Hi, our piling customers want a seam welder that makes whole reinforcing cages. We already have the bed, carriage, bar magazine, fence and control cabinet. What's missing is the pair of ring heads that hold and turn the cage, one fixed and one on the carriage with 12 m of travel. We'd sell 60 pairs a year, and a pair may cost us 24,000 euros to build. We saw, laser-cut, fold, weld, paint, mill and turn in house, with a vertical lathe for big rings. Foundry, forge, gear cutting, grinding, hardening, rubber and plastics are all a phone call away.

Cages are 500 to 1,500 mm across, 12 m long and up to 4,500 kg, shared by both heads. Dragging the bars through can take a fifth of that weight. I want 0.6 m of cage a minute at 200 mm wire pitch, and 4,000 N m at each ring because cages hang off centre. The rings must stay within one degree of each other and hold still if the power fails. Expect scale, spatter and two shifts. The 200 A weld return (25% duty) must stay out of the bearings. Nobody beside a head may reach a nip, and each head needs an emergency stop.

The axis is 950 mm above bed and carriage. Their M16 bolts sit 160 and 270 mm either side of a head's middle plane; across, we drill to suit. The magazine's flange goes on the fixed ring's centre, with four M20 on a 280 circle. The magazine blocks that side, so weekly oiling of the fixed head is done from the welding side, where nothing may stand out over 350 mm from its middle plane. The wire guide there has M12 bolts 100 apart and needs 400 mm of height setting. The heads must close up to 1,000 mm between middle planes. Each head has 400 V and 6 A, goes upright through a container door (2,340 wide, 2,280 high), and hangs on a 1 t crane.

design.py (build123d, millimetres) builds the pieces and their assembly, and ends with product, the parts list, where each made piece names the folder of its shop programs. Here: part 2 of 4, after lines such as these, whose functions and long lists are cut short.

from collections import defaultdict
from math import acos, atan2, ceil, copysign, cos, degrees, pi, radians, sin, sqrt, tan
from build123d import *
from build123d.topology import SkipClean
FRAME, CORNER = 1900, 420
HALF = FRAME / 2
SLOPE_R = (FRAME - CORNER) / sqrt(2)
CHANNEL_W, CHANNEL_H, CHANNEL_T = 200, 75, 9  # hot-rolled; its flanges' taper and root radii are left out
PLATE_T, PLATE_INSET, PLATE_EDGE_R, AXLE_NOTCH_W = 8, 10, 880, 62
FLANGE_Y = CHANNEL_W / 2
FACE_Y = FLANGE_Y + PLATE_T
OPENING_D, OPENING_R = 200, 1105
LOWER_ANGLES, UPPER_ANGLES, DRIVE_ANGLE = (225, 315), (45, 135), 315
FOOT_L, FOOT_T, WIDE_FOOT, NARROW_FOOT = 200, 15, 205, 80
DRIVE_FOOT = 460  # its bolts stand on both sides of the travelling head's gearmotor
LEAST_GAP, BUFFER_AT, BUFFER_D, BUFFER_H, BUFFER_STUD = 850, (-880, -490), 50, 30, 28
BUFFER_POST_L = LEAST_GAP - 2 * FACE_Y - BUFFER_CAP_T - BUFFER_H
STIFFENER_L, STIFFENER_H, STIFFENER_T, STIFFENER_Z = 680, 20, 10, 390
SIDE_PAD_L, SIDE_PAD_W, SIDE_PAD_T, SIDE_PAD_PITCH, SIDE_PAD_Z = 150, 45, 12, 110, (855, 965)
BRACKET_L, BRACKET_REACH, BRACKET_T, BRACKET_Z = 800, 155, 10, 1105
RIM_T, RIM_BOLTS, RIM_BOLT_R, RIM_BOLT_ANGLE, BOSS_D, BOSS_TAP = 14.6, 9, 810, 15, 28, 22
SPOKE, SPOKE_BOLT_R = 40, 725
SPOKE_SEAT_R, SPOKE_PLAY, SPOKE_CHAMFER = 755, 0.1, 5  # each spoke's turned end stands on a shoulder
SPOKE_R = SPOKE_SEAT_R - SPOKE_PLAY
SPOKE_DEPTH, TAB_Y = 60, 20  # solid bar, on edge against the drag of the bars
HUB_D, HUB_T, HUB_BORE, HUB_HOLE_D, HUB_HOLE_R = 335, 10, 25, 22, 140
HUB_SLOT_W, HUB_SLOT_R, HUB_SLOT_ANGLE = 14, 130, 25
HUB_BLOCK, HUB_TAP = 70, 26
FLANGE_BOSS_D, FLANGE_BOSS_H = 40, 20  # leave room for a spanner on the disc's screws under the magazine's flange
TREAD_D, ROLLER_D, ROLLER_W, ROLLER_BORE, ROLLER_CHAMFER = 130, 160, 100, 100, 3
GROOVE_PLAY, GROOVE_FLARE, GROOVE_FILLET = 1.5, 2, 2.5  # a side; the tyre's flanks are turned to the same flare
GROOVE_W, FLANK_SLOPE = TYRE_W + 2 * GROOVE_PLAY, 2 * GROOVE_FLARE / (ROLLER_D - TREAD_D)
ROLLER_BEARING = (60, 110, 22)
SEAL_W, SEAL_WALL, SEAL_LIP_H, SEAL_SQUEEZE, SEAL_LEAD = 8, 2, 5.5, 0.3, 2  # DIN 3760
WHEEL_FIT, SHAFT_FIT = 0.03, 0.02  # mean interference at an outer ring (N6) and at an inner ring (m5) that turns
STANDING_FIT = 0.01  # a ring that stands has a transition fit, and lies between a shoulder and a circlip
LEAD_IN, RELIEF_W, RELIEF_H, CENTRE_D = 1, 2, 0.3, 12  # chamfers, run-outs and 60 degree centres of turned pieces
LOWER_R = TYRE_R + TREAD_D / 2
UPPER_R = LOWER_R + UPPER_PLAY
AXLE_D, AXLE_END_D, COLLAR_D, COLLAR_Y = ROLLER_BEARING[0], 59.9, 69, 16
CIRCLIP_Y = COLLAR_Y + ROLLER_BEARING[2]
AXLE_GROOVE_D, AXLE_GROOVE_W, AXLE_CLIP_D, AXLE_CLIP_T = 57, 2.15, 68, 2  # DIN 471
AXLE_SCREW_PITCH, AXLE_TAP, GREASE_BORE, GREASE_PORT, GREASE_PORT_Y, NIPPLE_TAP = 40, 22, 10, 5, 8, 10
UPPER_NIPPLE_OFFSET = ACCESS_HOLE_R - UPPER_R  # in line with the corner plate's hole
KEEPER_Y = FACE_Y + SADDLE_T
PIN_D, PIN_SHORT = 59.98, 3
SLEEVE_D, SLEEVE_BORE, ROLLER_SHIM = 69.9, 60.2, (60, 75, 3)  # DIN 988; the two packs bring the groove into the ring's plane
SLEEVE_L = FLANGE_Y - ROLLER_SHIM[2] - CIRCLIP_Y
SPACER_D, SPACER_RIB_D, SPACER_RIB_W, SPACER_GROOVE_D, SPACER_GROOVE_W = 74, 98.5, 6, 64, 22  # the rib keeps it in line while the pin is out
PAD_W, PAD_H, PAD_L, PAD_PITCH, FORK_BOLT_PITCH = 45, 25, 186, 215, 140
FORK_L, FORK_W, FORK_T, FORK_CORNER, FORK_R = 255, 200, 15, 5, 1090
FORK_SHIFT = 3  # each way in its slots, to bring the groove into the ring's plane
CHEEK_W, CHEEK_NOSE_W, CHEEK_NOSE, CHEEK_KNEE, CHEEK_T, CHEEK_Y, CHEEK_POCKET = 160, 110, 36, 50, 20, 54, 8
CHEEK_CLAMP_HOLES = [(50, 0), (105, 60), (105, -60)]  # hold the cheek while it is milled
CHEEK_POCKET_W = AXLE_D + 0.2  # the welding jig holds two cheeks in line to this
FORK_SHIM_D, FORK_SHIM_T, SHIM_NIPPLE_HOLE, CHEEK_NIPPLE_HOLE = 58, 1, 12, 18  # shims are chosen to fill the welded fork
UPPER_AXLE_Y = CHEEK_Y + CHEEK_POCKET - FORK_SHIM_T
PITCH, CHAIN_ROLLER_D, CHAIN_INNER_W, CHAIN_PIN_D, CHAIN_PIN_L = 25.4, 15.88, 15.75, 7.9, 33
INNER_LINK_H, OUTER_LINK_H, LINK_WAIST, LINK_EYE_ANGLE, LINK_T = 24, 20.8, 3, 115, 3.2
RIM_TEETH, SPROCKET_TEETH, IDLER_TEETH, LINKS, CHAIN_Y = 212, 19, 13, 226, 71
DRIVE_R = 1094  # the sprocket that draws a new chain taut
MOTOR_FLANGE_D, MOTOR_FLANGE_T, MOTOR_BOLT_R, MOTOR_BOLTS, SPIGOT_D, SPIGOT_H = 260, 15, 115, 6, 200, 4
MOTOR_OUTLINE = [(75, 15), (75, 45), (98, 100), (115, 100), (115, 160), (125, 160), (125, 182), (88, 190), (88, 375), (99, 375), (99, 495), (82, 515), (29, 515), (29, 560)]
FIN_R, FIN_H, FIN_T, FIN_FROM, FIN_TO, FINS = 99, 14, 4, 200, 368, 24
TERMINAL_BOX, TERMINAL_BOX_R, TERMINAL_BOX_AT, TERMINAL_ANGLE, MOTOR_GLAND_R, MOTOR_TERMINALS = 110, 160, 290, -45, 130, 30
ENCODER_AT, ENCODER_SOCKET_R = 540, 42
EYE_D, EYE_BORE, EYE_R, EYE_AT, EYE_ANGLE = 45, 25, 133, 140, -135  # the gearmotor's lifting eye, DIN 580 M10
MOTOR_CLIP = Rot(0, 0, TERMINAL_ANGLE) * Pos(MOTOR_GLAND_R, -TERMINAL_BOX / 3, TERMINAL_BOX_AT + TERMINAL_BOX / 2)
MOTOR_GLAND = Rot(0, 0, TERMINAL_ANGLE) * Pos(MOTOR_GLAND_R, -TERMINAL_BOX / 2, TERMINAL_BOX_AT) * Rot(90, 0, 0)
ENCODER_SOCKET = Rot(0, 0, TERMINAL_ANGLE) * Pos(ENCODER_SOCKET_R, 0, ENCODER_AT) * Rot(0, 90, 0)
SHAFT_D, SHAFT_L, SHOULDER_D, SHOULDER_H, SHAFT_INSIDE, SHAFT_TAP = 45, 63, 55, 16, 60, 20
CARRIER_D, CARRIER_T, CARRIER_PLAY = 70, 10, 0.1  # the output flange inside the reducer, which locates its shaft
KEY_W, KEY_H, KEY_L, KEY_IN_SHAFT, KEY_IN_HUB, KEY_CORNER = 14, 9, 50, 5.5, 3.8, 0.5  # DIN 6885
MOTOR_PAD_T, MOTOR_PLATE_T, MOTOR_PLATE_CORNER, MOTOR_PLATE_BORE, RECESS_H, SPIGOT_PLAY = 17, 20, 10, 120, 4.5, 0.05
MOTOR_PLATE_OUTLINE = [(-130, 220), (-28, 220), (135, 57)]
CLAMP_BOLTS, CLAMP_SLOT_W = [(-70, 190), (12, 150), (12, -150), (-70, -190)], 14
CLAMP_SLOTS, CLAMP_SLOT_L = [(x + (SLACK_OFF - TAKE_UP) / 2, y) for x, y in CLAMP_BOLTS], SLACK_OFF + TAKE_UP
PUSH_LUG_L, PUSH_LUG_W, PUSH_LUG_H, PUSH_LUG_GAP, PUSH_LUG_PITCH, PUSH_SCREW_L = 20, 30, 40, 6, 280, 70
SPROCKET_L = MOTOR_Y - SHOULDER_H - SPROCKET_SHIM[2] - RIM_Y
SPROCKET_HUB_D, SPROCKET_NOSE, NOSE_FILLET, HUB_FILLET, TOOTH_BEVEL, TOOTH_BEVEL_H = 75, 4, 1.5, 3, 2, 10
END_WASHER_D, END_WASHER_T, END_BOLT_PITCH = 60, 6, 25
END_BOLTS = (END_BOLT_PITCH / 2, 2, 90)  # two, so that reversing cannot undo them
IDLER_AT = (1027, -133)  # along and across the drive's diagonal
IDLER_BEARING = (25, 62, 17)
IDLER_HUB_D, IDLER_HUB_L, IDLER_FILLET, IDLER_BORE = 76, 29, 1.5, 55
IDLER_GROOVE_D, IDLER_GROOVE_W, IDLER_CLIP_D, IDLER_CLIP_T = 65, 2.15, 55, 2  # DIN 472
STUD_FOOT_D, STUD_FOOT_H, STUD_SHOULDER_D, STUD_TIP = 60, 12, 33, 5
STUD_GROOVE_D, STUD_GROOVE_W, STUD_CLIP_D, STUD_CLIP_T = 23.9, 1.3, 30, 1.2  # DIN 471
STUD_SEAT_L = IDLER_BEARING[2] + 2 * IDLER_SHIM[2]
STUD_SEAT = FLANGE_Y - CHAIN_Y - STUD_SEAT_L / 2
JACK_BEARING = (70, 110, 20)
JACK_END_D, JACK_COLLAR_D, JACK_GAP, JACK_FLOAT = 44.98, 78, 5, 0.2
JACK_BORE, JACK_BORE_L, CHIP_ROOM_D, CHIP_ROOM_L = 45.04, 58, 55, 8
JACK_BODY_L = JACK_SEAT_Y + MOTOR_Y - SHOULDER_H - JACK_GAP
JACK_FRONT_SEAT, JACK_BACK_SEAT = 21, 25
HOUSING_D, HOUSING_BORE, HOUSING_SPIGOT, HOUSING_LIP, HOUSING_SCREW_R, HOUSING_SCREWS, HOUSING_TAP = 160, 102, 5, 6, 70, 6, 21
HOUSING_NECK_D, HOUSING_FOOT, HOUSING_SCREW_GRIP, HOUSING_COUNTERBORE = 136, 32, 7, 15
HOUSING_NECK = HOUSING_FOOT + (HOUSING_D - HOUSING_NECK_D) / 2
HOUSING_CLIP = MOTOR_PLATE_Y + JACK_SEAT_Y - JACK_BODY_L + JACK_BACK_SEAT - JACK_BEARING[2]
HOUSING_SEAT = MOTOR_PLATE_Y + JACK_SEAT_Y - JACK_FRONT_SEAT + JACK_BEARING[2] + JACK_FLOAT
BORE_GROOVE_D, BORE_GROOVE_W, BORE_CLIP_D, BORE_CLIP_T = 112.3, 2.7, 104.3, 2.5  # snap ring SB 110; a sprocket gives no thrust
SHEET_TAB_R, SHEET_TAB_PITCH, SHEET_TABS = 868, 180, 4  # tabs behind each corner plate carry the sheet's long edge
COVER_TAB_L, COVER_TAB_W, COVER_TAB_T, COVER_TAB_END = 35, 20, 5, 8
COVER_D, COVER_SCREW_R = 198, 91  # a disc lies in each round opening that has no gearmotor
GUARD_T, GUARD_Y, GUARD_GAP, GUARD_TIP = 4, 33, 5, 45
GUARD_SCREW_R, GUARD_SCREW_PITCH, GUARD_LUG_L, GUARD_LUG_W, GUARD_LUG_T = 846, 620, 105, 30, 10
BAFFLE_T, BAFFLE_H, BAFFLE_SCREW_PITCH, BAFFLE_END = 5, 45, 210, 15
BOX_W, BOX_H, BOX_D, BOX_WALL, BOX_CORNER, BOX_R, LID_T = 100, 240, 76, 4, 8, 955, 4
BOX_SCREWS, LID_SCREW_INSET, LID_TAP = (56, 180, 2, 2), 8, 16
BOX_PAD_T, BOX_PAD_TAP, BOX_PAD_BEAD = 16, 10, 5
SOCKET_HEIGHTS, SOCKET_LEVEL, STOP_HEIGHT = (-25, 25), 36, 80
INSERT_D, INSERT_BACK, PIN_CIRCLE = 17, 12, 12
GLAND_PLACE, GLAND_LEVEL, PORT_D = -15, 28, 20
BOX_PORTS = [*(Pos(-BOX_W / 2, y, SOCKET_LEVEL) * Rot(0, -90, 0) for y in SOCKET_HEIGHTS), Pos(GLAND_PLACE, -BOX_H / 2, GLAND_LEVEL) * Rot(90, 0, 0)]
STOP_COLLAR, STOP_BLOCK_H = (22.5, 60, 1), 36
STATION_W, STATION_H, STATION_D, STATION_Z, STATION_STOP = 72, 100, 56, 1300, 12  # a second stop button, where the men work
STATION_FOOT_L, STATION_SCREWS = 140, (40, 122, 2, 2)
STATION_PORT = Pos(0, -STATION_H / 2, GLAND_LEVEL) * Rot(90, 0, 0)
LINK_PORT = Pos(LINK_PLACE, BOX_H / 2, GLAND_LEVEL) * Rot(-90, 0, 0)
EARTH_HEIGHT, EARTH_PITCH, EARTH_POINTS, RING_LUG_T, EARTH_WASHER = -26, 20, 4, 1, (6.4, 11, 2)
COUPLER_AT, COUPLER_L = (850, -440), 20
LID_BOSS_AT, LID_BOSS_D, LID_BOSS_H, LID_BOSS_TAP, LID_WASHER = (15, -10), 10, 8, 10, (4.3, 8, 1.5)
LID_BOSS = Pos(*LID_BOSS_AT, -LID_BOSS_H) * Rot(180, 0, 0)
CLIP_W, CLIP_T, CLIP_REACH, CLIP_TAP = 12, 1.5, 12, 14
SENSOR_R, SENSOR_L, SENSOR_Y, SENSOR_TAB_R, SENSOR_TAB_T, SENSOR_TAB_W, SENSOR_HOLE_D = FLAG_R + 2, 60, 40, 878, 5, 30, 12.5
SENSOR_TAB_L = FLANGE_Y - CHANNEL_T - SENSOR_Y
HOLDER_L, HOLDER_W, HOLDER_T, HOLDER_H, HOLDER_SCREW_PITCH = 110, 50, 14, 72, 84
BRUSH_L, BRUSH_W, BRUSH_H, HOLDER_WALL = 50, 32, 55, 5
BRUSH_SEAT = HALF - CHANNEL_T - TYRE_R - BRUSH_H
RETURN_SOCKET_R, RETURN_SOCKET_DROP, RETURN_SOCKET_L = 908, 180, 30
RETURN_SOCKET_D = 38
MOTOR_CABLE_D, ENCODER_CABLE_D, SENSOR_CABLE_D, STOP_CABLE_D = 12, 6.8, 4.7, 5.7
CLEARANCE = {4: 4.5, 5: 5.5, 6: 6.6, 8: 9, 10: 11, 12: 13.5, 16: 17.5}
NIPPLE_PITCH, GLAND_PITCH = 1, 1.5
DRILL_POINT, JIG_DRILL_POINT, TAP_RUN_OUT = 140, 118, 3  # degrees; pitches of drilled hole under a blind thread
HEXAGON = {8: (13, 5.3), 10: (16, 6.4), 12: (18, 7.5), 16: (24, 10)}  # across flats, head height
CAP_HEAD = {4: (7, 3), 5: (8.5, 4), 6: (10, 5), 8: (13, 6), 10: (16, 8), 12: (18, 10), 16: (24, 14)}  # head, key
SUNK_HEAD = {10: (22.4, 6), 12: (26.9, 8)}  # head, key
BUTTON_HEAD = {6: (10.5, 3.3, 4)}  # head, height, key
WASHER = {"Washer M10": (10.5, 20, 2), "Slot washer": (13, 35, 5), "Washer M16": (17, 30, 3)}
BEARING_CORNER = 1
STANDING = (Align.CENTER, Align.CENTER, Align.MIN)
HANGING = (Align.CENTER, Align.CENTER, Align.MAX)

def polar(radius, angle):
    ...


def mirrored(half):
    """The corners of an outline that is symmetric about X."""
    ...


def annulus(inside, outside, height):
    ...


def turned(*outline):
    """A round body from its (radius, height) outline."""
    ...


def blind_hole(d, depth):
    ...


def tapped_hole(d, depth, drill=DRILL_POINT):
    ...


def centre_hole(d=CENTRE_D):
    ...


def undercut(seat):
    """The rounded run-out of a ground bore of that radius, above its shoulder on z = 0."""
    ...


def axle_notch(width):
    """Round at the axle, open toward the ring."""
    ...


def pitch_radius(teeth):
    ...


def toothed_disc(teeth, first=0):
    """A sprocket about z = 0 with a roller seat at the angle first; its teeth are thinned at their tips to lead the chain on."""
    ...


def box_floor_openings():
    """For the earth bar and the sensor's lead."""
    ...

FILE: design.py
def make_hub_block():
    with BuildPart() as block:  # joins the four spokes between the discs
        Box(HUB_BLOCK, HUB_BLOCK, SPOKE_DEPTH)
        Hole(HUB_BORE / 2)
    return block.part


def spoke_end():
    """The profile to which the welded cross is turned; its chamfers lead it in, and clear the lugs' fillets."""
    return mirrored([(SPOKE_R - SPOKE_CHAMFER, SPOKE_DEPTH / 2), (SPOKE_R, SPOKE_DEPTH / 2 - SPOKE_CHAMFER)])


def make_spoke():
    """One bar from the hub block to its shoulder in the drum. The origin is the ring's axis; the slotted disc is screwed to its +Z face."""
    with BuildPart() as spoke:
        with BuildSketch(Plane.YZ.offset(HUB_BLOCK / 2)):
            Rectangle(SPOKE, SPOKE_DEPTH)
        extrude(amount=SPOKE_R)
        add(turned((0, -SPOKE_DEPTH / 2), *spoke_end(), (0, SPOKE_DEPTH / 2)), rotation=(0, 0, 180), mode=Mode.INTERSECT)
        with Locations((HUB_SLOT_R, 0, SPOKE_DEPTH / 2)):
            add(tapped_hole(12, HUB_TAP, JIG_DRILL_POINT), mode=Mode.SUBTRACT)
        with Locations((SPOKE_BOLT_R, 0)):
            Hole(16 / 2)
    return spoke.part


def hub(holes, slots):
    """Holes take the flange of the bar magazine's shaft. A slotted disc is screwed to the spokes, and can be turned on them."""
    with BuildPart() as disc:
        with BuildSketch():
            Circle(HUB_D / 2)
            if holes:
                Circle(HUB_BORE / 2, mode=Mode.SUBTRACT)
                with PolarLocations(HUB_HOLE_R, 4, 45):
                    Circle(HUB_HOLE_D / 2, mode=Mode.SUBTRACT)
            if slots:
                with BuildLine(mode=Mode.PRIVATE):
                    path = CenterArc((0, 0), HUB_SLOT_R, -HUB_SLOT_ANGLE, 2 * HUB_SLOT_ANGLE)
                with PolarLocations(0, 4):
                    SlotArc(path, HUB_SLOT_W, mode=Mode.SUBTRACT)
        extrude(amount=HUB_T)
    return disc.part


def make_plain_hub_disc():
    return hub(holes=False, slots=False)


def make_slotted_hub_disc():
    return hub(holes=False, slots=True)


def make_drilled_hub_disc():
    return hub(holes=True, slots=False)


def make_magazine_hub_disc():
    return hub(holes=True, slots=True)


def make_flange_boss():
    return annulus(HUB_HOLE_D, FLANGE_BOSS_D, FLANGE_BOSS_H)


# Rollers and forks

def make_roller():
    seat, face, flange = (ROLLER_BEARING[1] - WHEEL_FIT) / 2, ROLLER_W / 2, ROLLER_D / 2
    with BuildPart() as roller:
        with BuildSketch(Plane.XZ) as section:
            Polygon(*mirrored([(ROLLER_BORE / 2, COLLAR_Y), (seat, COLLAR_Y), (seat, face - LEAD_IN), (seat + LEAD_IN, face), (flange - ROLLER_CHAMFER, face),
                               (flange, face - ROLLER_CHAMFER), (flange, GROOVE_W / 2 + GROOVE_FLARE), (TREAD_D / 2, GROOVE_W / 2)]), align=None)
            fillet(section.vertices().filter_by_position(Axis.X, TREAD_D / 2 - 1, TREAD_D / 2 + 1), GROOVE_FILLET)
        revolve(axis=Axis.Z)
        with Locations(Plane.XY.offset(COLLAR_Y), Plane.XY.rotated((180, 0, 0)).offset(COLLAR_Y)):
            add(undercut(seat), mode=Mode.SUBTRACT)
    return roller.part


def axle_holes(front, back, grease_offset, grease_bore):
    """The centres and threads in an axle's two ends, and the way of the grease from its front."""
    with BuildPart() as holes:
        with Locations(Plane.XY.offset(front), Plane.XY.rotated((180, 0, 0)).offset(back)):
            add(centre_hole())
            with GridLocations(0, AXLE_SCREW_PITCH, 1, 2):
                add(tapped_hole(10, AXLE_TAP))
        with Locations((grease_offset, 0, front)):
            add(blind_hole(grease_bore, front - GREASE_PORT_Y + GREASE_PORT))
        with BuildSketch(Plane.YZ.offset(grease_offset)):
            with Locations((0, GREASE_PORT_Y)):
                Circle(GREASE_PORT / 2)
        extrude(amount=COLLAR_D)
    return holes.part


def make_lower_axle():
    r, back = PIN_D / 2, KEEPER_Y - PIN_SHORT
    with BuildPart() as pin:
        add(turned((0, -back), (r - LEAD_IN, -back), (r, SEAL_LEAD - back), (r, KEEPER_Y - SEAL_LEAD), (r - LEAD_IN, KEEPER_Y), (0, KEEPER_Y)))
        add(axle_holes(KEEPER_Y, back, 0, GREASE_BORE), mode=Mode.SUBTRACT)
    return pin.part


def make_axle_sleeve():
    """The seal runs on it; z = 0 bears on the bearing's inner ring."""
    bore, r = SLEEVE_BORE / 2, SLEEVE_D / 2
    return turned((bore + LEAD_IN, 0), (r - LEAD_IN, 0), (r, SEAL_LEAD), (r, SLEEVE_L), (bore + LEAD_IN, SLEEVE_L), (bore, SLEEVE_L - LEAD_IN), (bore, LEAD_IN))


def make_bearing_spacer():
    """Between the inner rings of a lower roller. Grease runs along its groove, and through a hole to each bearing"""
    bore, groove, mouth = SLEEVE_BORE / 2, SPACER_GROOVE_W / 2, COLLAR_Y - LEAD_IN
    with BuildPart() as spacer:
        add(turned(*mirrored([(SPACER_GROOVE_D / 2, groove), (bore, groove), (bore, mouth), (bore + LEAD_IN, COLLAR_Y), (SPACER_D / 2, COLLAR_Y),
                              (SPACER_D / 2, SPACER_RIB_W / 2), (SPACER_RIB_D / 2, SPACER_RIB_W / 2)])))
        with BuildSketch(Plane.YZ):
            with GridLocations(0, 2 * GREASE_PORT_Y, 1, 2):
                Circle(GREASE_PORT / 2)
        extrude(amount=SPACER_D, mode=Mode.SUBTRACT)
    return spacer.part


def make_upper_axle():
    """It stands still: a collar and two circlips locate the bearings, the seals run on its ends, and grease comes in from +Z"""
    seat, end = (AXLE_D + STANDING_FIT) / 2, UPPER_AXLE_Y
    steps = [(COLLAR_D / 2, COLLAR_Y), (seat, COLLAR_Y), (seat, CIRCLIP_Y), (AXLE_GROOVE_D / 2, CIRCLIP_Y), (AXLE_GROOVE_D / 2, CIRCLIP_Y + AXLE_GROOVE_W),
             (AXLE_END_D / 2, CIRCLIP_Y + AXLE_GROOVE_W), (AXLE_END_D / 2, end - SEAL_LEAD), (AXLE_END_D / 2 - LEAD_IN, end), (0, end)]
    with BuildPart() as shaft:
        with BuildSketch(Plane.XZ):
            Polygon(*mirrored(steps[::-1]), align=None)
            with Locations(*mirrored([(seat, COLLAR_Y + RELIEF_W / 2)])):
                Rectangle(2 * RELIEF_H, RELIEF_W, mode=Mode.SUBTRACT)
        revolve(axis=Axis.Z)
        add(axle_holes(end, end, UPPER_NIPPLE_OFFSET, 8 - NIPPLE_PITCH), mode=Mode.SUBTRACT)
        with Locations((UPPER_NIPPLE_OFFSET, 0, end)):
            Hole(8 / 2, NIPPLE_TAP)
    return shaft.part


def make_fork_shim():
    with BuildPart() as shim:
        Cylinder(FORK_SHIM_D / 2, FORK_SHIM_T, align=STANDING)
        with GridLocations(0, AXLE_SCREW_PITCH, 1, 2):
            Hole(CLEARANCE[10] / 2)
        with Locations((UPPER_NIPPLE_OFFSET, 0)):
            Hole(SHIM_NIPPLE_HOLE / 2)
    return shim.part


def make_fork_plate():
    with BuildPart() as plate:
        with BuildSketch():
            RectangleRounded(FORK_L, FORK_W, FORK_CORNER)
            with GridLocations(PAD_PITCH, FORK_BOLT_PITCH, 2, 2):
                SlotCenterToCenter(2 * FORK_SHIFT, CLAMP_SLOT_W, rotation=90, mode=Mode.SUBTRACT)
        extrude(amount=FORK_T)
        with GridLocations(PAD_PITCH, 0, 2, 1):
            Hole(12 / 2)
    return plate.part


def make_fork_cheek():
    with BuildPart() as cheek:
        with BuildSketch():
            Polygon(*mirrored([(-CHEEK_NOSE, CHEEK_NOSE_W / 2), (CHEEK_KNEE, CHEEK_W / 2), (FORK_R - UPPER_R, CHEEK_W / 2)]), align=None)
        extrude(amount=CHEEK_T)
        extrude(axle_notch(CHEEK_POCKET_W), CHEEK_POCKET, mode=Mode.SUBTRACT)  # the axle bears in this pocket
        with Locations((0, 0, CHEEK_T)):
            with GridLocations(0, AXLE_SCREW_PITCH, 1, 2):
                CounterSinkHole(CLEARANCE[10] / 2, SUNK_HEAD[10][0] / 2, counter_sink_angle=90)
        with Locations((UPPER_NIPPLE_OFFSET, 0)):
            Hole(CHEEK_NIPPLE_HOLE / 2)
        with Locations(*CHEEK_CLAMP_HOLES):
            Hole(CLEARANCE[6] / 2)
    return cheek.part


# Drive

def key_seat(middle):
    """The room of a key on the +X side of a shaft along Z."""
    with BuildSketch(Plane.YZ.offset(SHAFT_D / 2 - KEY_IN_SHAFT)) as seat:
        with Locations((0, middle)):
            SlotOverall(KEY_L, KEY_W, rotation=90)
    return seat.sketch


def keyed_bore():
    with BuildSketch() as bore:
        Circle(SHAFT_D / 2)
        RectangleRounded(SHAFT_D / 2 + KEY_IN_HUB, KEY_W, KEY_CORNER, align=(Align.MIN, Align.CENTER))
    return bore.sketch


def make_motor_plate():
    with BuildPart() as plate:
        with BuildSketch() as outline:
            Polygon(*mirrored(MOTOR_PLATE_OUTLINE), align=None)
            fillet(outline.vertices(), MOTOR_PLATE_CORNER)
            with Locations(*CLAMP_SLOTS):
                SlotCenterToCenter(CLAMP_SLOT_L, CLAMP_SLOT_W, mode=Mode.SUBTRACT)
        extrude(amount=MOTOR_PLATE_T)
        with Locations((0, 0, MOTOR_PLATE_T)):
            CounterBoreHole(MOTOR_PLATE_BORE / 2, SPIGOT_D / 2, RECESS_H)
            with PolarLocations(MOTOR_BOLT_R, MOTOR_BOLTS):
                Hole(10 / 2)
            with PolarLocations(HOUSING_SCREW_R, HOUSING_SCREWS):
                CounterBoreHole(CLEARANCE[8] / 2, HOUSING_COUNTERBORE / 2, MOTOR_PLATE_T - HOUSING_SCREW_GRIP)
    return plate.part


def make_drive_sprocket():
    """z = 0 bears on the shaft's shoulder."""
    with BuildPart() as sprocket:
        Cylinder(SHOULDER_D / 2, SPROCKET_NOSE, align=STANDING)
        with Locations((0, 0, SPROCKET_L)):
            Cylinder(SPROCKET_HUB_D / 2, SPROCKET_L - SPROCKET_NOSE, align=HANGING)
        with Locations((0, 0, SPROCKET_L - RIM_T / 2)):
            add(toothed_disc(SPROCKET_TEETH))
        fillet(sprocket.faces().filter_by(Plane.XY).sort_by(Axis.Z)[-2].inner_wires().edges(), HUB_FILLET)
        fillet(sprocket.faces().filter_by(Plane.XY).sort_by(Axis.Z)[1].inner_wires().edges(), NOSE_FILLET)
        Hole(SHAFT_D / 2)
        chamfer(sprocket.edges(Select.LAST).filter_by(GeomType.CIRCLE), LEAD_IN)
        extrude(keyed_bore(), SPROCKET_L, mode=Mode.SUBTRACT)
    return sprocket.part


def make_idler_sprocket():
    """Its bearing goes in from +Z, and lies under the teeth."""
    seat, shoulder, face = (IDLER_BEARING[1] - WHEEL_FIT) / 2, IDLER_BEARING[2] / 2, IDLER_HUB_L / 2
    with BuildPart() as idler:
        Cylinder(IDLER_HUB_D / 2, IDLER_HUB_L)
        add(toothed_disc(IDLER_TEETH))
        fillet([flank.inner_wires()[0].edge() for flank in idler.faces().filter_by(Plane.XY).sort_by(Axis.Z)[1:-1]], IDLER_FILLET)
        with BuildSketch(Plane.XZ):
            Polygon((0, -face), (IDLER_BORE / 2, -face), (IDLER_BORE / 2, -shoulder), (seat, -shoulder), (seat, face - LEAD_IN), (seat + LEAD_IN, face), (0, face), align=None)
            with Locations((0, shoulder)):
                Rectangle(IDLER_GROOVE_D / 2, IDLER_GROOVE_W, align=(Align.MIN, Align.MIN))
        revolve(axis=Axis.Z, mode=Mode.SUBTRACT)
        with Locations((0, 0, -shoulder)):
            add(undercut(seat), mode=Mode.SUBTRACT)
    return idler.part


def make_idler_stud():
    """z = 0 is welded to the inside of the corner plate."""
    seat, clip = (IDLER_BEARING[0] + STANDING_FIT) / 2, STUD_SEAT + STUD_SEAT_L
    with BuildPart() as stud:
        with BuildSketch(Plane.XZ):
            Polygon((0, 0), (STUD_FOOT_D / 2, 0), (STUD_FOOT_D / 2, STUD_FOOT_H), (STUD_SHOULDER_D / 2, STUD_FOOT_H), (STUD_SHOULDER_D / 2, STUD_SEAT), (seat, STUD_SEAT),
                    (seat, clip + STUD_TIP - LEAD_IN), (seat - LEAD_IN, clip + STUD_TIP), (0, clip + STUD_TIP), align=None)
            with Locations((STUD_GROOVE_D / 2, clip)):
                Rectangle(seat, STUD_GROOVE_W, align=(Align.MIN, Align.MIN), mode=Mode.SUBTRACT)
        revolve(axis=Axis.Z)
    return stud.part


def make_end_washer():
    with BuildPart() as washer:
        Cylinder(END_WASHER_D / 2, END_WASHER_T, align=STANDING)
        with PolarLocations(*END_BOLTS):
            Hole(CLEARANCE[8] / 2)
    return washer.part


def make_jack_shaft():
    """z = 0 is the sprocket's shoulder; the gearmotor's shaft goes into the other end."""
    r, seat, collar, bore = JACK_END_D / 2, (JACK_BEARING[0] + SHAFT_FIT) / 2, JACK_COLLAR_D / 2, JACK_BORE / 2
    tail, front = -JACK_BODY_L, -JACK_FRONT_SEAT
    back, room = tail + JACK_BACK_SEAT, tail + JACK_BORE_L
    with BuildPart() as shaft:
        with BuildSketch(Plane.XZ):
            Polygon((0, room + CHIP_ROOM_L), (CHIP_ROOM_D / 2, room + CHIP_ROOM_L), (CHIP_ROOM_D / 2, room), (bore, room), (bore, tail + LEAD_IN), (bore + LEAD_IN, tail),
                    (seat - LEAD_IN, tail), (seat, tail + LEAD_IN), (seat, back), (collar, back), (collar, front), (seat, front), (seat, -LEAD_IN), (seat - LEAD_IN, 0),
                    (r, 0), (r, SHAFT_L - LEAD_IN), (r - LEAD_IN, SHAFT_L), (0, SHAFT_L), align=None)
            with Locations((seat, back - RELIEF_W / 2), (seat, front + RELIEF_W / 2), (r, RELIEF_W / 2)):
                Rectangle(2 * RELIEF_H, RELIEF_W, mode=Mode.SUBTRACT)
        revolve(axis=Axis.Z)
        extrude(key_seat(SHAFT_L / 2), KEY_H, mode=Mode.SUBTRACT)
        extrude(Pos(0, 0, tail) * keyed_bore(), JACK_BORE_L + CHIP_ROOM_L / 2, mode=Mode.SUBTRACT)
        with Locations((0, 0, SHAFT_L)):
            add(centre_hole(), mode=Mode.SUBTRACT)
            with PolarLocations(*END_BOLTS):
                add(tapped_hole(8, SHAFT_TAP), mode=Mode.SUBTRACT)
    return shaft.part


def make_bearing_housing():
    """z = 0 bears on the motor plate. Both bearings lie in one bore, between a lip and a circlip."""
    bore, seat, spigot, end = HOUSING_BORE / 2, (JACK_BEARING[1] - STANDING_FIT) / 2, (MOTOR_PLATE_BORE - SPIGOT_PLAY) / 2, HOUSING_SEAT + HOUSING_LIP
    with BuildPart() as housing:
        with BuildSketch(Plane.XZ):
            Polygon((seat + LEAD_IN, -HOUSING_SPIGOT), (spigot - LEAD_IN, -HOUSING_SPIGOT), (spigot, LEAD_IN - HOUSING_SPIGOT), (spigot, 0), (HOUSING_D / 2, 0),
                    (HOUSING_D / 2, HOUSING_FOOT), (HOUSING_NECK_D / 2, HOUSING_NECK), (HOUSING_NECK_D / 2, end), (bore, end), (bore, HOUSING_SEAT),
                    (seat, HOUSING_SEAT), (seat, LEAD_IN - HOUSING_SPIGOT), align=None)
            with Locations((0, HOUSING_CLIP)):
                Rectangle(BORE_GROOVE_D / 2, BORE_GROOVE_W, align=(Align.MIN, Align.MAX), mode=Mode.SUBTRACT)
        revolve(axis=Axis.Z)
        with Locations(Plane.XY.rotated((180, 0, 0))):
            with PolarLocations(HOUSING_SCREW_R, HOUSING_SCREWS):
                add(tapped_hole(8, HOUSING_TAP), mode=Mode.SUBTRACT)
    return housing.part


# Bought units

def make_gearmotor_case():
    """Reducer, motor, brake under the fan cowl, and encoder; z = 0 is the flange's face."""
    bore, spigot = (SHOULDER_D + CARRIER_PLAY) / 2, (SPIGOT_D - SPIGOT_PLAY) / 2
    with BuildPart() as case:
        with BuildSketch(Plane.XZ):
            Polygon((bore, -SPIGOT_H), (spigot, -SPIGOT_H), (spigot, 0), (MOTOR_FLANGE_D / 2, 0), (MOTOR_FLANGE_D / 2, MOTOR_FLANGE_T),
                    *MOTOR_OUTLINE, (0, MOTOR_OUTLINE[-1][1]), (0, SHAFT_INSIDE), (bore, SHAFT_INSIDE), align=None)
        revolve(axis=Axis.Z)
        with Locations((0, 0, SHAFT_INSIDE - CARRIER_T / 2)):
            Cylinder(CARRIER_D / 2 + CARRIER_PLAY, CARRIER_T + 2 * CARRIER_PLAY, mode=Mode.SUBTRACT)
        with BuildSketch(Plane.XY.offset(FIN_FROM)):
            with PolarLocations(FIN_R, FINS):
                Rectangle(FIN_H, FIN_T, align=(Align.MAX, Align.CENTER))
        extrude(amount=FIN_TO - FIN_FROM)
        with BuildSketch(Plane.YZ.rotated((0, 0, TERMINAL_ANGLE))):
            with Locations((0, TERMINAL_BOX_AT)):
                RectangleRounded(TERMINAL_BOX, TERMINAL_BOX, 10)
        extrude(amount=TERMINAL_BOX_R)
        with Locations(Rot(0, 0, EYE_ANGLE) * Pos(EYE_R, 0, EYE_AT)):
            Torus((EYE_D + EYE_BORE) / 4, (EYE_D - EYE_BORE) / 4, rotation=(90, 0, 0))
        with Locations(MOTOR_GLAND):
            Hole(PORT_D / 2, 10)
            Hole(18 / 2, MOTOR_TERMINALS)
        with Locations(MOTOR_CLIP):
            Hole(6 / 2, CLIP_TAP)
        with Locations(ENCODER_SOCKET):
            Cylinder(12 / 2, ENCODER_SOCKET_R, align=HANGING)
        with BuildSketch():
            with PolarLocations(MOTOR_BOLT_R, MOTOR_BOLTS):
                Circle(CLEARANCE[10] / 2)
        extrude(amount=MOTOR_FLANGE_T, mode=Mode.SUBTRACT)
    return case.part


def make_gearmotor_shaft():
    """Ordered with a short end that has two threads; z = 0 is the shoulder."""
    with BuildPart() as shaft:
        Cylinder(SHAFT_D / 2, SHAFT_L, align=STANDING)
        chamfer(shaft.edges().sort_by(Axis.Z)[-1], 1)
        Cylinder(SHOULDER_D / 2, SHOULDER_H + SHAFT_INSIDE, align=HANGING)
        with Locations((0, 0, -SHOULDER_H - SHAFT_INSIDE)):
            Cylinder(CARRIER_D / 2, CARRIER_T, align=STANDING)
        extrude(key_seat(SHAFT_L / 2), KEY_H, mode=Mode.SUBTRACT)
        with Locations((0, 0, SHAFT_L)):
            with PolarLocations(*END_BOLTS):
                Hole(8 / 2, SHAFT_TAP)
    return shaft.part


def chain_pins():
    """Clockwise from -X: round the ring, whose axis is the origin, round the sprocket on +X, and over the idler, which turns the other way."""
    wheels = [(Vector(), RIM_TEETH), (Vector(DRIVE_R, 0), SPROCKET_TEETH), (Vector(IDLER_AT), -IDLER_TEETH), (Vector(), RIM_TEETH)]
    pins, links, enter = [], 0, 180
    for (centre, teeth), (next_centre, next_teeth) in zip(wheels, wheels[1:]):
        span, step = next_centre - centre, 360 / teeth
        leave = degrees(atan2(span.Y, span.X) + acos((pitch_radius(teeth) - pitch_radius(next_teeth)) / span.length))
        off_wheel = links + (enter - leave) / step % abs(teeth)
        pins += [centre + polar(pitch_radius(teeth), enter - (k - links) * step) for k in range(len(pins), ceil(off_wheel))]
        start, end = centre + polar(pitch_radius(teeth), leave), next_centre + polar(pitch_radius(next_teeth), leave)
        links, enter = off_wheel + (end - start).length / PITCH, leave
        pins += [start + (end - start).normalized() * (k - off_wheel) * PITCH for k in range(len(pins), ceil(links))]
    return pins + [polar(pitch_radius(RIM_TEETH), 180 + (LINKS - k) * 360 / RIM_TEETH) for k in range(len(pins), LINKS)]


def in_mesh(*centre):
    """Turns the sprocket at that centre until a roller lies in its first seat."""
    roller = min((pin - Vector(centre) for pin in chain_pins()), key=lambda arm: arm.length)
    return Rot(0, 0, degrees(atan2(roller.Y, roller.X)))


def chain_link(inside, height, pin_d, pin_length, levels):
    """Two waisted plates, with the rollers between them or the pins' heads on them."""
    eye, waist = Vector(PITCH / 2, 0) + polar(height / 2, LINK_EYE_ANGLE), height / 2 - LINK_WAIST
    with BuildPart() as link:
        with BuildSketch(Plane.XY.offset(inside / 2), Plane.XY.offset(-inside / 2 - LINK_T)):
            with BuildLine():
                for s in (1, -1):
                    ThreePointArc((s * eye.X, eye.Y), (s * (PITCH + height) / 2, 0), (s * eye.X, -eye.Y))
                    ThreePointArc((eye.X, s * eye.Y), (0, s * waist), (-eye.X, s * eye.Y))
            make_face()
        extrude(amount=LINK_T)
        with Locations(*[(s * PITCH / 2, 0, z) for s in (1, -1) for z in levels]):
            Cylinder(pin_d / 2, pin_length)
    return link.solids()


def make_chain():
    """Taut, as it runs; one solid, with the connecting link drawn like the others"""
    pins, head = chain_pins(), (CHAIN_PIN_L - CHAIN_INNER_W) / 2 - 2 * LINK_T
    inner = chain_link(CHAIN_INNER_W, INNER_LINK_H, CHAIN_ROLLER_D, CHAIN_INNER_W, [0])
    outer = chain_link(CHAIN_INNER_W + 2 * LINK_T, OUTER_LINK_H, CHAIN_PIN_D, head, [s * (CHAIN_PIN_L - head) / 2 for s in (1, -1)])
    links = [Plane((a + b) / 2, x_dir=b - a, z_dir=(0, 0, 1)).location * solid
             for k, (a, b) in enumerate(zip(pins, pins[1:] + pins[:1])) for solid in (outer if k % 2 else inner)]
    with SkipClean():
        return links[0].fuse(*links[1:])

def lid_screws(width, height):
    return GridLocations(width - 2 * LID_SCREW_INSET, height - 2 * LID_SCREW_INSET, 2, 2)


def enclosure(width, height, depth):
    """Die-cast, drilled and tapped to order. Its back is on z = 0; Y points up."""
    with BuildPart() as box:
        with BuildSketch():
            RectangleRounded(width, height, BOX_CORNER)
        extrude(amount=depth)
        with BuildSketch(Plane.XY.offset(BOX_WALL)):
            Rectangle(width - 2 * BOX_WALL, height - 2 * BOX_WALL)
            with lid_screws(width, height):
                Circle(LID_SCREW_INSET - 2, mode=Mode.SUBTRACT)
        extrude(amount=depth, mode=Mode.SUBTRACT)
        with Locations((0, 0, depth)):
            with lid_screws(width, height):
                Hole(4 / 2, LID_TAP)
    return box.part


def enclosure_lid(width, height, button):
    with BuildPart() as lid:
        with BuildSketch():
            RectangleRounded(width, height, BOX_CORNER)
        extrude(amount=LID_T)
        chamfer(lid.edges().group_by(Axis.Z)[-1], 1.5)
        with lid_screws(width, height):
            Hole(CLEARANCE[4] / 2)
        with Locations((0, button)):
            Hole(22.5 / 2)  # for a 22 mm device
    return lid.part


def make_connector_box():
    with BuildPart() as box:
        add(enclosure(BOX_W, BOX_H, BOX_D))
        with GridLocations(*BOX_SCREWS):
            Hole(CLEARANCE[6] / 2)
        extrude(box_floor_openings(), BOX_WALL, mode=Mode.SUBTRACT)
        with Locations(*BOX_PORTS):
            Hole(PORT_D / 2, BOX_WALL)
        with Locations(LINK_PORT):
            Hole(12 / 2, BOX_WALL)
    return box.part


def make_connector_box_lid():
    with BuildPart() as lid:
        add(enclosure_lid(BOX_W, BOX_H, STOP_HEIGHT))
        with Locations(LID_BOSS):  # for the lid's earth lead
            Cylinder(LID_BOSS_D / 2, LID_BOSS_H, align=HANGING)
            Hole(4 / 2, LID_BOSS_TAP)
    return lid.part


def make_station_box():
    """Its floor is closed; the screws go through a flange outside the sealed room."""
    with BuildPart() as box:
        with BuildSketch():
            RectangleRounded(STATION_W, STATION_FOOT_L, BOX_CORNER)
            with GridLocations(*STATION_SCREWS):
                Circle(CLEARANCE[6] / 2, mode=Mode.SUBTRACT)
        extrude(amount=BOX_WALL)
        add(enclosure(STATION_W, STATION_H, STATION_D))
        with Locations(STATION_PORT):
            Hole(12 / 2, BOX_WALL)
    return box.part


def make_station_lid():
    return enclosure_lid(STATION_W, STATION_H, STATION_STOP)


def make_stop_button():
    return turned((0, -17), (11, -17), (11, 0), (14.5, 0), (14.5, 12), (11, 12), (11, 18), (20, 20), (20, 27), (14, 32), (0, 33))


def make_stop_contacts():
    with BuildPart() as block:
        Box(30, 40, STOP_BLOCK_H, align=HANGING)
        Hole(22 / 2, 14)
    return block.part


def make_socket_insert():
    """It holds the contacts, and keeps them from the earthed shell."""
    r = INSERT_D / 2
    return turned((0, -INSERT_BACK), (r, -INSERT_BACK), (r, 0), (r + 1, 0), (r + 1, 5), (r, 5), (r, 18), (0, 18))


def make_socket():
    """The shell of an M23 panel socket with an M20 x 1.5 neck."""
    with BuildPart() as shell:
        add(turned((0, -10), (10, -10), (10, 0), (13.5, 0), (13.5, 5), (11.5, 5), (11.5, 24), (9.5, 24), (9.5, 12), (0, 12)))
        add(make_socket_insert(), mode=Mode.SUBTRACT)
    return shell.part


def make_return_socket():
    """Insulated panel socket for a welding cable's 13 mm pin."""
    return turned((0, -RETURN_SOCKET_L), (8, -RETURN_SOCKET_L), (8, -20), (12, -20), (12, 0), (RETURN_SOCKET_D / 2, 0), (RETURN_SOCKET_D / 2, 5), (15, 7), (15, 20), (6.5, 20), (6.5, -8), (0, -8))


def make_encoder_coupler():
    """Its thread goes down through the tab, and takes the encoder's cordset; the line's cable goes into its top."""
    with BuildPart() as coupler:
        add([hexagon(17, 4), turned((0, -COUPLER_L), (6, -COUPLER_L), (6, 0), (7.5, 0), (7.5, COUPLER_L), (5.5, COUPLER_L), (5.5, 10), (0, 10))])
    return coupler.part


def make_buffer():
    with BuildPart() as buffer:
        Cylinder(BUFFER_D / 2, BUFFER_H, align=STANDING)
        fillet(buffer.edges().sort_by(Axis.Z)[-1], 3)
        add(shank(10, BUFFER_STUD))
    return buffer.part


def make_zero_sensor():
    return turned((0, 0), (5.5, 0), (6, 0.5), (6, SENSOR_L - 4), (4, SENSOR_L), (0, SENSOR_L))


def make_brush_holder():
    """On an insulating foot, with its spring inside."""
    with BuildPart() as holder:
        Box(HOLDER_L, HOLDER_W, HOLDER_T, align=STANDING)
        Box(BRUSH_L + 2 * HOLDER_WALL, BRUSH_W + 2 * HOLDER_WALL, HOLDER_H, align=STANDING)
        with Locations((0, 0, BRUSH_SEAT)):
            Box(BRUSH_L, BRUSH_W, BRUSH_H, align=STANDING, mode=Mode.SUBTRACT)
        with GridLocations(HOLDER_SCREW_PITCH, 0, 2, 1):
            Hole(8 / 2)
    return holder.part


def make_brush():
    with BuildPart() as brush:
        Box(BRUSH_L, BRUSH_W, BRUSH_H, align=STANDING)
        chamfer(brush.edges().group_by(Axis.Z)[-1], 2)
    return brush.part


# Standard parts

def hexagon(flats, height):
    corner = flats / sqrt(3)
    bevel = (corner - flats / 2) * 0.8
    with BuildPart() as head:
        with BuildSketch():
            RegularPolygon(corner, 6)
        extrude(amount=height)
        add(turned((0, 0), (flats / 2 - 0.1, 0), (corner + 0.1, bevel), (corner + 0.1, height - bevel), (flats / 2 - 0.1, height), (0, height)), mode=Mode.INTERSECT)
    return head.part


def shank(d, length):
    return turned((0, -length), (d / 2 - 0.6, -length), (d / 2, 0.6 - length), (d / 2, 0), (0, 0))


def make_hex_bolt(d, length):
    with BuildPart() as bolt:
        add([hexagon(*HEXAGON[d]), shank(d, length)])
    return bolt.part


def make_cap_screw(d, length):
    head, key = CAP_HEAD[d]
    with BuildPart() as screw:
        Cylinder(head / 2, d, align=STANDING)
        chamfer(screw.edges().sort_by(Axis.Z)[-1], d / 10)
        with BuildSketch(Plane.XY.offset(d)):
            RegularPolygon(key / sqrt(3), 6)
        extrude(amount=-0.55 * d, mode=Mode.SUBTRACT)
        add(shank(d, length))
    return screw.part


def make_sunk_screw(d, length):
    head, key = SUNK_HEAD[d]
    with BuildPart() as screw:
        Cone(d / 2, head / 2, (head - d) / 2, align=HANGING)
        add(shank(d, length))
        with BuildSketch():
            RegularPolygon(key / sqrt(3), 6)
        extrude(amount=-0.4 * d, mode=Mode.SUBTRACT)
    return screw.part


def make_button_screw(d, length):
    head, height, key = BUTTON_HEAD[d]
    with BuildPart() as screw:
        Cylinder(head / 2, height, align=STANDING)
        fillet(screw.edges().sort_by(Axis.Z)[-1], 0.85 * height)
        with BuildSketch(Plane.XY.offset(height)):
            RegularPolygon(key / sqrt(3), 6)
        extrude(amount=-0.35 * d, mode=Mode.SUBTRACT)
        add(shank(d, length))
    return screw.part


def make_nut(d, flats, height):
    with BuildPart() as nut:
        add(hexagon(flats, height))
        Hole(d / 2)
    return nut.part


def make_inner_ring(bore, outside, width):
    return annulus(bore, bore + 0.32 * (outside - bore), width)


def make_outer_ring(bore, outside, width):
    with BuildPart() as ring:
        Cylinder(outside / 2, width, align=STANDING)
        chamfer(ring.edges().filter_by(GeomType.CIRCLE), BEARING_CORNER)
        Hole((bore + 0.32 * (outside - bore) + 0.6) / 2)
    return ring.part


def make_roller_seal(track):
    """Its lip points to +Z, out of the roller: it keeps scale out, and lets spent grease leave."""
    shaft, seat = track / 2, ROLLER_BEARING[1] / 2
    heel, back = shaft + SEAL_WALL, shaft + 2 * SEAL_WALL
    return turned((heel, 0), (seat - LEAD_IN, 0), (seat, LEAD_IN), (seat, SEAL_W), (seat - SEAL_WALL, SEAL_W), (seat - SEAL_WALL, SEAL_WALL),
                  (back, SEAL_WALL), (back, SEAL_W), (heel, SEAL_W), (shaft - SEAL_SQUEEZE, SEAL_LIP_H), (heel, SEAL_WALL))


def make_circlip(inside, outside, thickness):
    with BuildPart() as clip:
        add(annulus(inside, outside, thickness))
        Box(outside, outside / 10, thickness, align=(Align.MIN, Align.CENTER, Align.MIN), mode=Mode.SUBTRACT)
    return clip.part


def make_key():
    with BuildPart() as key:
        extrude(key_seat(0), KEY_H)
        chamfer(key.faces().filter_by(Plane.YZ).edges(), KEY_CORNER)
    return key.part


def make_grease_nipple():
    with BuildPart() as nipple:
        add([hexagon(9, 4), turned((0, -5.5), (4, -5.5), (4, 4), (2.4, 7), (2.4, 8), (3.25, 9.5), (3.25, 10.5), (2, 12), (0, 12))])
        Hole(2 / 2)
    return nipple.part


def make_cable_clip():
    """The origin is under its screw; the cable runs along Y."""
    with BuildPart() as clip:
        with BuildSketch(Plane.XZ):
            with Locations((-CLIP_W / 2, 0)):
                Rectangle(CLIP_REACH + CLIP_W / 2, CLIP_T, align=(Align.MIN, Align.MIN))
            with Locations((CLIP_REACH, ENCODER_CABLE_D / 2 + CLIP_T)):
                Circle(ENCODER_CABLE_D / 2 + CLIP_T)
                Circle(ENCODER_CABLE_D / 2, mode=Mode.SUBTRACT)
        extrude(amount=CLIP_W / 2, both=True)
        Hole(CLEARANCE[6] / 2)
    return clip.part


def make_gland(d, flats, cap, height, cable):
    with BuildPart() as gland:
        add([hexagon(flats, 3.5), turned((0, -8), (d / 2, -8), (d / 2, 0), (0.4 * flats, 3.5), (0.4 * flats, 5.5), (cap / 2, 5.5), (cap / 2, height - 6), (0.4 * flats, height), (0, height))])
        Hole(cable / 2)
    return gland.part


# Laying out a head. Its own axes: the origin on the ring's axis, X to the right, Y up, Z to the front.
FRONT, BACK = 1, -1
SIDES = (FRONT, BACK)
places = defaultdict(list)
bodies = {"frames": []}
joins, joints, couples, drives, tools, loads, mounted, harnesses = [], [], [], [], [], [], [], []


def point(at, *xyz):
    return [round(v, 3) for v in (at * Pos(*xyz)).position]


def way(at, *xyz):
    return [round(v, 6) for v in (at * Pos(*xyz)).position - at.position]


def facing(side, level):
    """On the front or the back, with Z pointing away from the middle plane."""
    return Rot(0 if side == FRONT else 180, 0, 0) * Pos(0, 0, level)


def radial(angle, radius, aside=0):
    return Rot(0, 0, angle) * Pos(radius, aside)


INWARD = Plane((0, 0, 0), x_dir=(0, 1, 0), z_dir=(-1, 0, 0)).location
OUTWARD = Plane((0, 0, 0), x_dir=(0, 1, 0), z_dir=(1, 0, 0)).location
BOX_SEAT = Pos(BOX_R, 0, -FLANGE_Y - BOX_PAD_T) * Rot(0, 180, 0)
POST_STATION = Pos(HALF, STATION_Z - HALF) * Rot(0, 90, 0)
BRACKET_STATION = Pos(HALF + BRACKET_REACH - CHANNEL_H / 2, STATION_Z - HALF, FLANGE_Y)
BRACKET_ROOT = Pos(HALF, BRACKET_Z - HALF)
COUPLER_TAB = Plane((*COUPLER_AT, -FACE_Y - SENSOR_TAB_L), x_dir=(0, 0, 1), z_dir=(0, 1, 0)).location


def place(piece, at, body=None):
    """One more copy of a piece; gives the copy's name."""
    places[piece].append(at)
    name = f"{piece}-{len(places[piece])}"
    if body:
        bodies.setdefault(body, []).append(name)
    return name


def place_of(copy):
    piece, _, number = copy.rpartition("-")
    return places[piece][int(number) - 1]


def fit(steps, piece, at, comes=(0, 0, 1), travel=60, body=None, **joined):
    """Places a copy, and notes its step of assembly and its joins."""
    name = place(piece, at, body)
    steps.append({"put": [name], "from": way(at, *comes), "travel": travel})
    joins.extend([name, other, how] for how, others in joined.items() for other in others)
    return name


def screw_in(steps, screw, seats, length, washer=None, body=None):
    """Like screws side by side, each on a washer if one is named."""
    out = way(seats[0], 0, 0, 1)
    if washer:
        steps.append({"put": [place(washer, at, body) for at in seats], "from": out, "travel": 10})
        seats = [at * Pos(0, 0, WASHER[washer][2]) for at in seats]
    names = [place(screw, at, body) for at in seats]
    steps.append({"put": names, "from": out, "travel": length + 2})
    return names


def fit_group(steps, name, group, **motion):
    steps.extend([{"group": name, "steps": group}, {"put": [f"@{name}"], **motion}])


def fit_jack_screw(steps, screw, tip, length, nut_height):
    """A bolt whose tip bears at tip, with its lock nut run on first."""
    pair = []
    name = fit(pair, screw, tip * Pos(0, 0, length))
    fit(pair, "Lock nut", tip * Pos(0, 0, nut_height), (0, 0, -1), length)
    fit_group(steps, f"{name} with its nut", pair, **{"from": way(tip, 0, 0, 1), "travel": nut_height + 5})


def sheeted(fixed):
    return SIDES if fixed else (BACK,)


def sheet_tabs(side, angles):
    return [radial(angle, SHEET_TAB_R) * at * facing(side, FLANGE_Y) for angle in angles for at in GridLocations(0, SHEET_TAB_PITCH, 1, SHEET_TABS)]


def covers(fixed):
    """The disc in each round opening, by its corner and face."""
    return {(LOWER_ANGLES[0], BACK): "Roller hatch", **({(DRIVE_ANGLE, FRONT): "Sprocket cover"} if fixed else {})}


def cover_tabs(angle, side):
    return [radial(angle, OPENING_R) * facing(side, FLANGE_Y) * at for at in PolarLocations(COVER_SCREW_R, 2, 90)]


def guard_lugs(angle):
    return [radial(angle, GUARD_SCREW_R, s * GUARD_SCREW_PITCH / 2) * facing(FRONT, GUARD_Y) for s in (1, -1)]


def baffle_face(angle, s=0):
    """On the face that a corner's baffles turn to the ring: its middle, or the thread to one side."""
    return radial(angle, PLATE_EDGE_R, s * BAFFLE_SCREW_PITCH / 2) * facing(FRONT, FLANGE_Y - BAFFLE_H / 2) * OUTWARD


def lay_frame(head, fixed, chain_side):
    """The frame, MAG welded in a fixture."""
    steps = []
    sill = fit(steps, "Sill", head * radial(270, HALF) * INWARD)
    right = fit(steps, "Right post", head * radial(0, HALF, -CORNER / 2) * INWARD, (0, 0, -1), 100, weld=[sill])
    left = fit(steps, "Brush post", head * radial(180, HALF, CORNER / 2) * INWARD, (0, 0, -1), 100, weld=[sill])
    slopes = [fit(steps, "Diagonal", head * radial(angle, SLOPE_R) * INWARD, (0, 0, -1), 100, weld=[post]) for angle, post in zip(UPPER_ANGLES, (right, left))]
    beam = fit(steps, "Top beam", head * radial(90, HALF) * INWARD, (0, 0, -1), 100, weld=slopes)
    fit(steps, "Sensor tab", head * facing(BACK, SENSOR_Y) * Pos(SENSOR_TAB_R, 0) * OUTWARD * Rot(0, 0, 90), (0, 0, -1), weld=[right])
    box_pad = fit(steps, "Box pad", head * BOX_SEAT, weld=[right])
    fit(steps, "Earth bar", head * BOX_SEAT * Pos(0, EARTH_HEIGHT), weld=[box_pad])
    if not fixed:
        for angle, member in zip(range(0, 360, 90), (right, beam, left, sill)):
            for at in guard_lugs(angle):
                lug = place("Guard lug", head * at)
                steps.append({"put": [lug], "path": [way(head * at, -GUARD_LUG_L, 0, 0), way(head * at, 0, 0, 300)]})
                joins.append([lug, member, "weld"])

    def weld_tabs(plate, seats):
        for at in seats:
            tab = place("Cover tab", head * at)
            steps.append({"put": [tab], "path": [way(head * at, -COVER_TAB_L, 0, 0), way(head * at, 0, 0, 300)]})
            joins.append([tab, plate, "weld"])

    def weld_baffle(piece, plate, at):
        baffle = place(piece, head * at)
        steps.append({"put": [baffle], "path": [way(head * at, 0, 0, -ROLLER_D), way(head, 0, 0, 300)]})
        joins.append([baffle, plate, "weld"])

    for angle, post, slope in zip(UPPER_ANGLES, (right, left), slopes):
        for side in SIDES:
            plate = fit(steps, "Upper corner plate", head * radial(angle, PLATE_EDGE_R) * facing(side, FLANGE_Y), weld=[post, slope, beam])
            if side in sheeted(fixed):
                weld_tabs(plate, sheet_tabs(side, [angle]))
            else:
                weld_baffle("Fork baffle", plate, baffle_face(angle))
            fit(steps, "Fork pad", head * radial(angle, SLOPE_R, side * PAD_PITCH / 2) * OUTWARD, weld=[slope])
    for angle, post, hand in zip(LOWER_ANGLES, (left, right), (-1, 1)):
        for side in (chain_side, -chain_side):
            corner, drive = head * radial(angle, LOWER_R), angle == DRIVE_ANGLE
            plate = fit(steps, "Drive corner plate" if side == BACK or drive and fixed else "Lower corner plate", corner * facing(side, FLANGE_Y), weld=[sill, post])
            fit(steps, "Axle saddle", corner * facing(side, FACE_Y), weld=[plate])
            if side in sheeted(fixed):
                weld_tabs(plate, sheet_tabs(side, [angle]))
            else:
                for s in (1, -1):
                    weld_baffle("Axle baffle", plate, baffle_face(angle, s) * Rot(0, 0, 90 + s * 90))
            if (angle, side) in covers(fixed):
                weld_tabs(plate, cover_tabs(angle, side))
            if drive and side == chain_side:
                stud = fit(steps, "Idler stud", head * radial(angle, *IDLER_AT) * facing(-side, -FLANGE_Y), weld=[plate])
            if drive and side == BACK:
                seat = head * radial(angle, DRIVE_R) * facing(BACK, FACE_Y)
                fit(steps, "Motor pad", seat, weld=[plate])
                fit(steps, "Coupler tab", head * COUPLER_TAB, (-1, 0, 0), weld=[plate])
                for s in (1, -1):
                    fit(steps, "Tension lug", seat * Pos(MOTOR_PLATE_OUTLINE[0][0] - PUSH_LUG_GAP, s * PUSH_LUG_PITCH / 2), weld=[plate])
            sole = Plane((hand * HALF, FOOT_T / 2 - HALF, side * FLANGE_Y), x_dir=(0, 0, side), z_dir=(0, -side * hand, 0))
            low = drive and side == chain_side  # leaves the drive opening free
            narrow = fixed or (angle, side) in covers(fixed)
            base = fit(steps, "Narrow foot" if narrow else "Drive foot" if low else "Wide foot", head * sole.location, (1, 0, 0), weld=[sill, plate])
            mounted.append(base)
            outer, inner = (head * Plane((hand * x, FOOT_T - HALF, side * level), x_dir=(0, 0, side), z_dir=(-side, 0, 0)).location
                            for x, level in ((HALF - FOOT_T / 2, FLANGE_Y), (HALF - (DRIVE_FOOT if low else WIDE_FOOT) + FOOT_T / 2, FACE_Y)))
            fit(steps, "Foot gusset" if low else "Foot rib", outer, (1, 0, 0), FOOT_L, weld=[base, post])
            if not narrow:
                fit(steps, "Inner gusset" if low else "Inner rib", inner, (1, 0, 0), FOOT_L, weld=[base, plate])
            if not fixed and not drive and side == BACK:
                tube = fit(steps, "Buffer post", head * Pos(*BUFFER_AT) * facing(BACK, FACE_Y), weld=[plate])
                fit(steps, "Buffer cap", place_of(tube) * Pos(0, 0, BUFFER_POST_L), weld=[tube])
        if not fixed:
            fit(steps, "Post stiffener", head * Pos(0, STIFFENER_Z - HALF) * radial(90 - 90 * hand, HALF) * OUTWARD, weld=[post])
    if fixed:  # the side bracket carries the wire guide
        root = head * BRACKET_ROOT
        web = fit(steps, "Bracket web", root, (1, 0, 0), weld=[right])
        rail = fit(steps, "Bracket channel", root * Pos(BRACKET_REACH, 0) * INWARD, (0, 0, -1), 100, weld=[web])
        for turn, seams in ((90, [web, rail, right]), (-90, [web, rail])):
            fit(steps, "Bracket cap", root * Rot(turn, 0, 0) * Pos(0, 0, BRACKET_L / 2), weld=seams)
    else:
        pads = [fit(steps, "Side pad", head * Pos(HALF, z - HALF) * OUTWARD, weld=[right]) for z in SIDE_PAD_Z]
        screw_in(steps, "Pad bolt", [place_of(pad) * Pos(0, s * SIDE_PAD_PITCH / 2, SIDE_PAD_T) for pad in pads for s in (1, -1)], 12, washer="Washer M10")
    return steps, stud
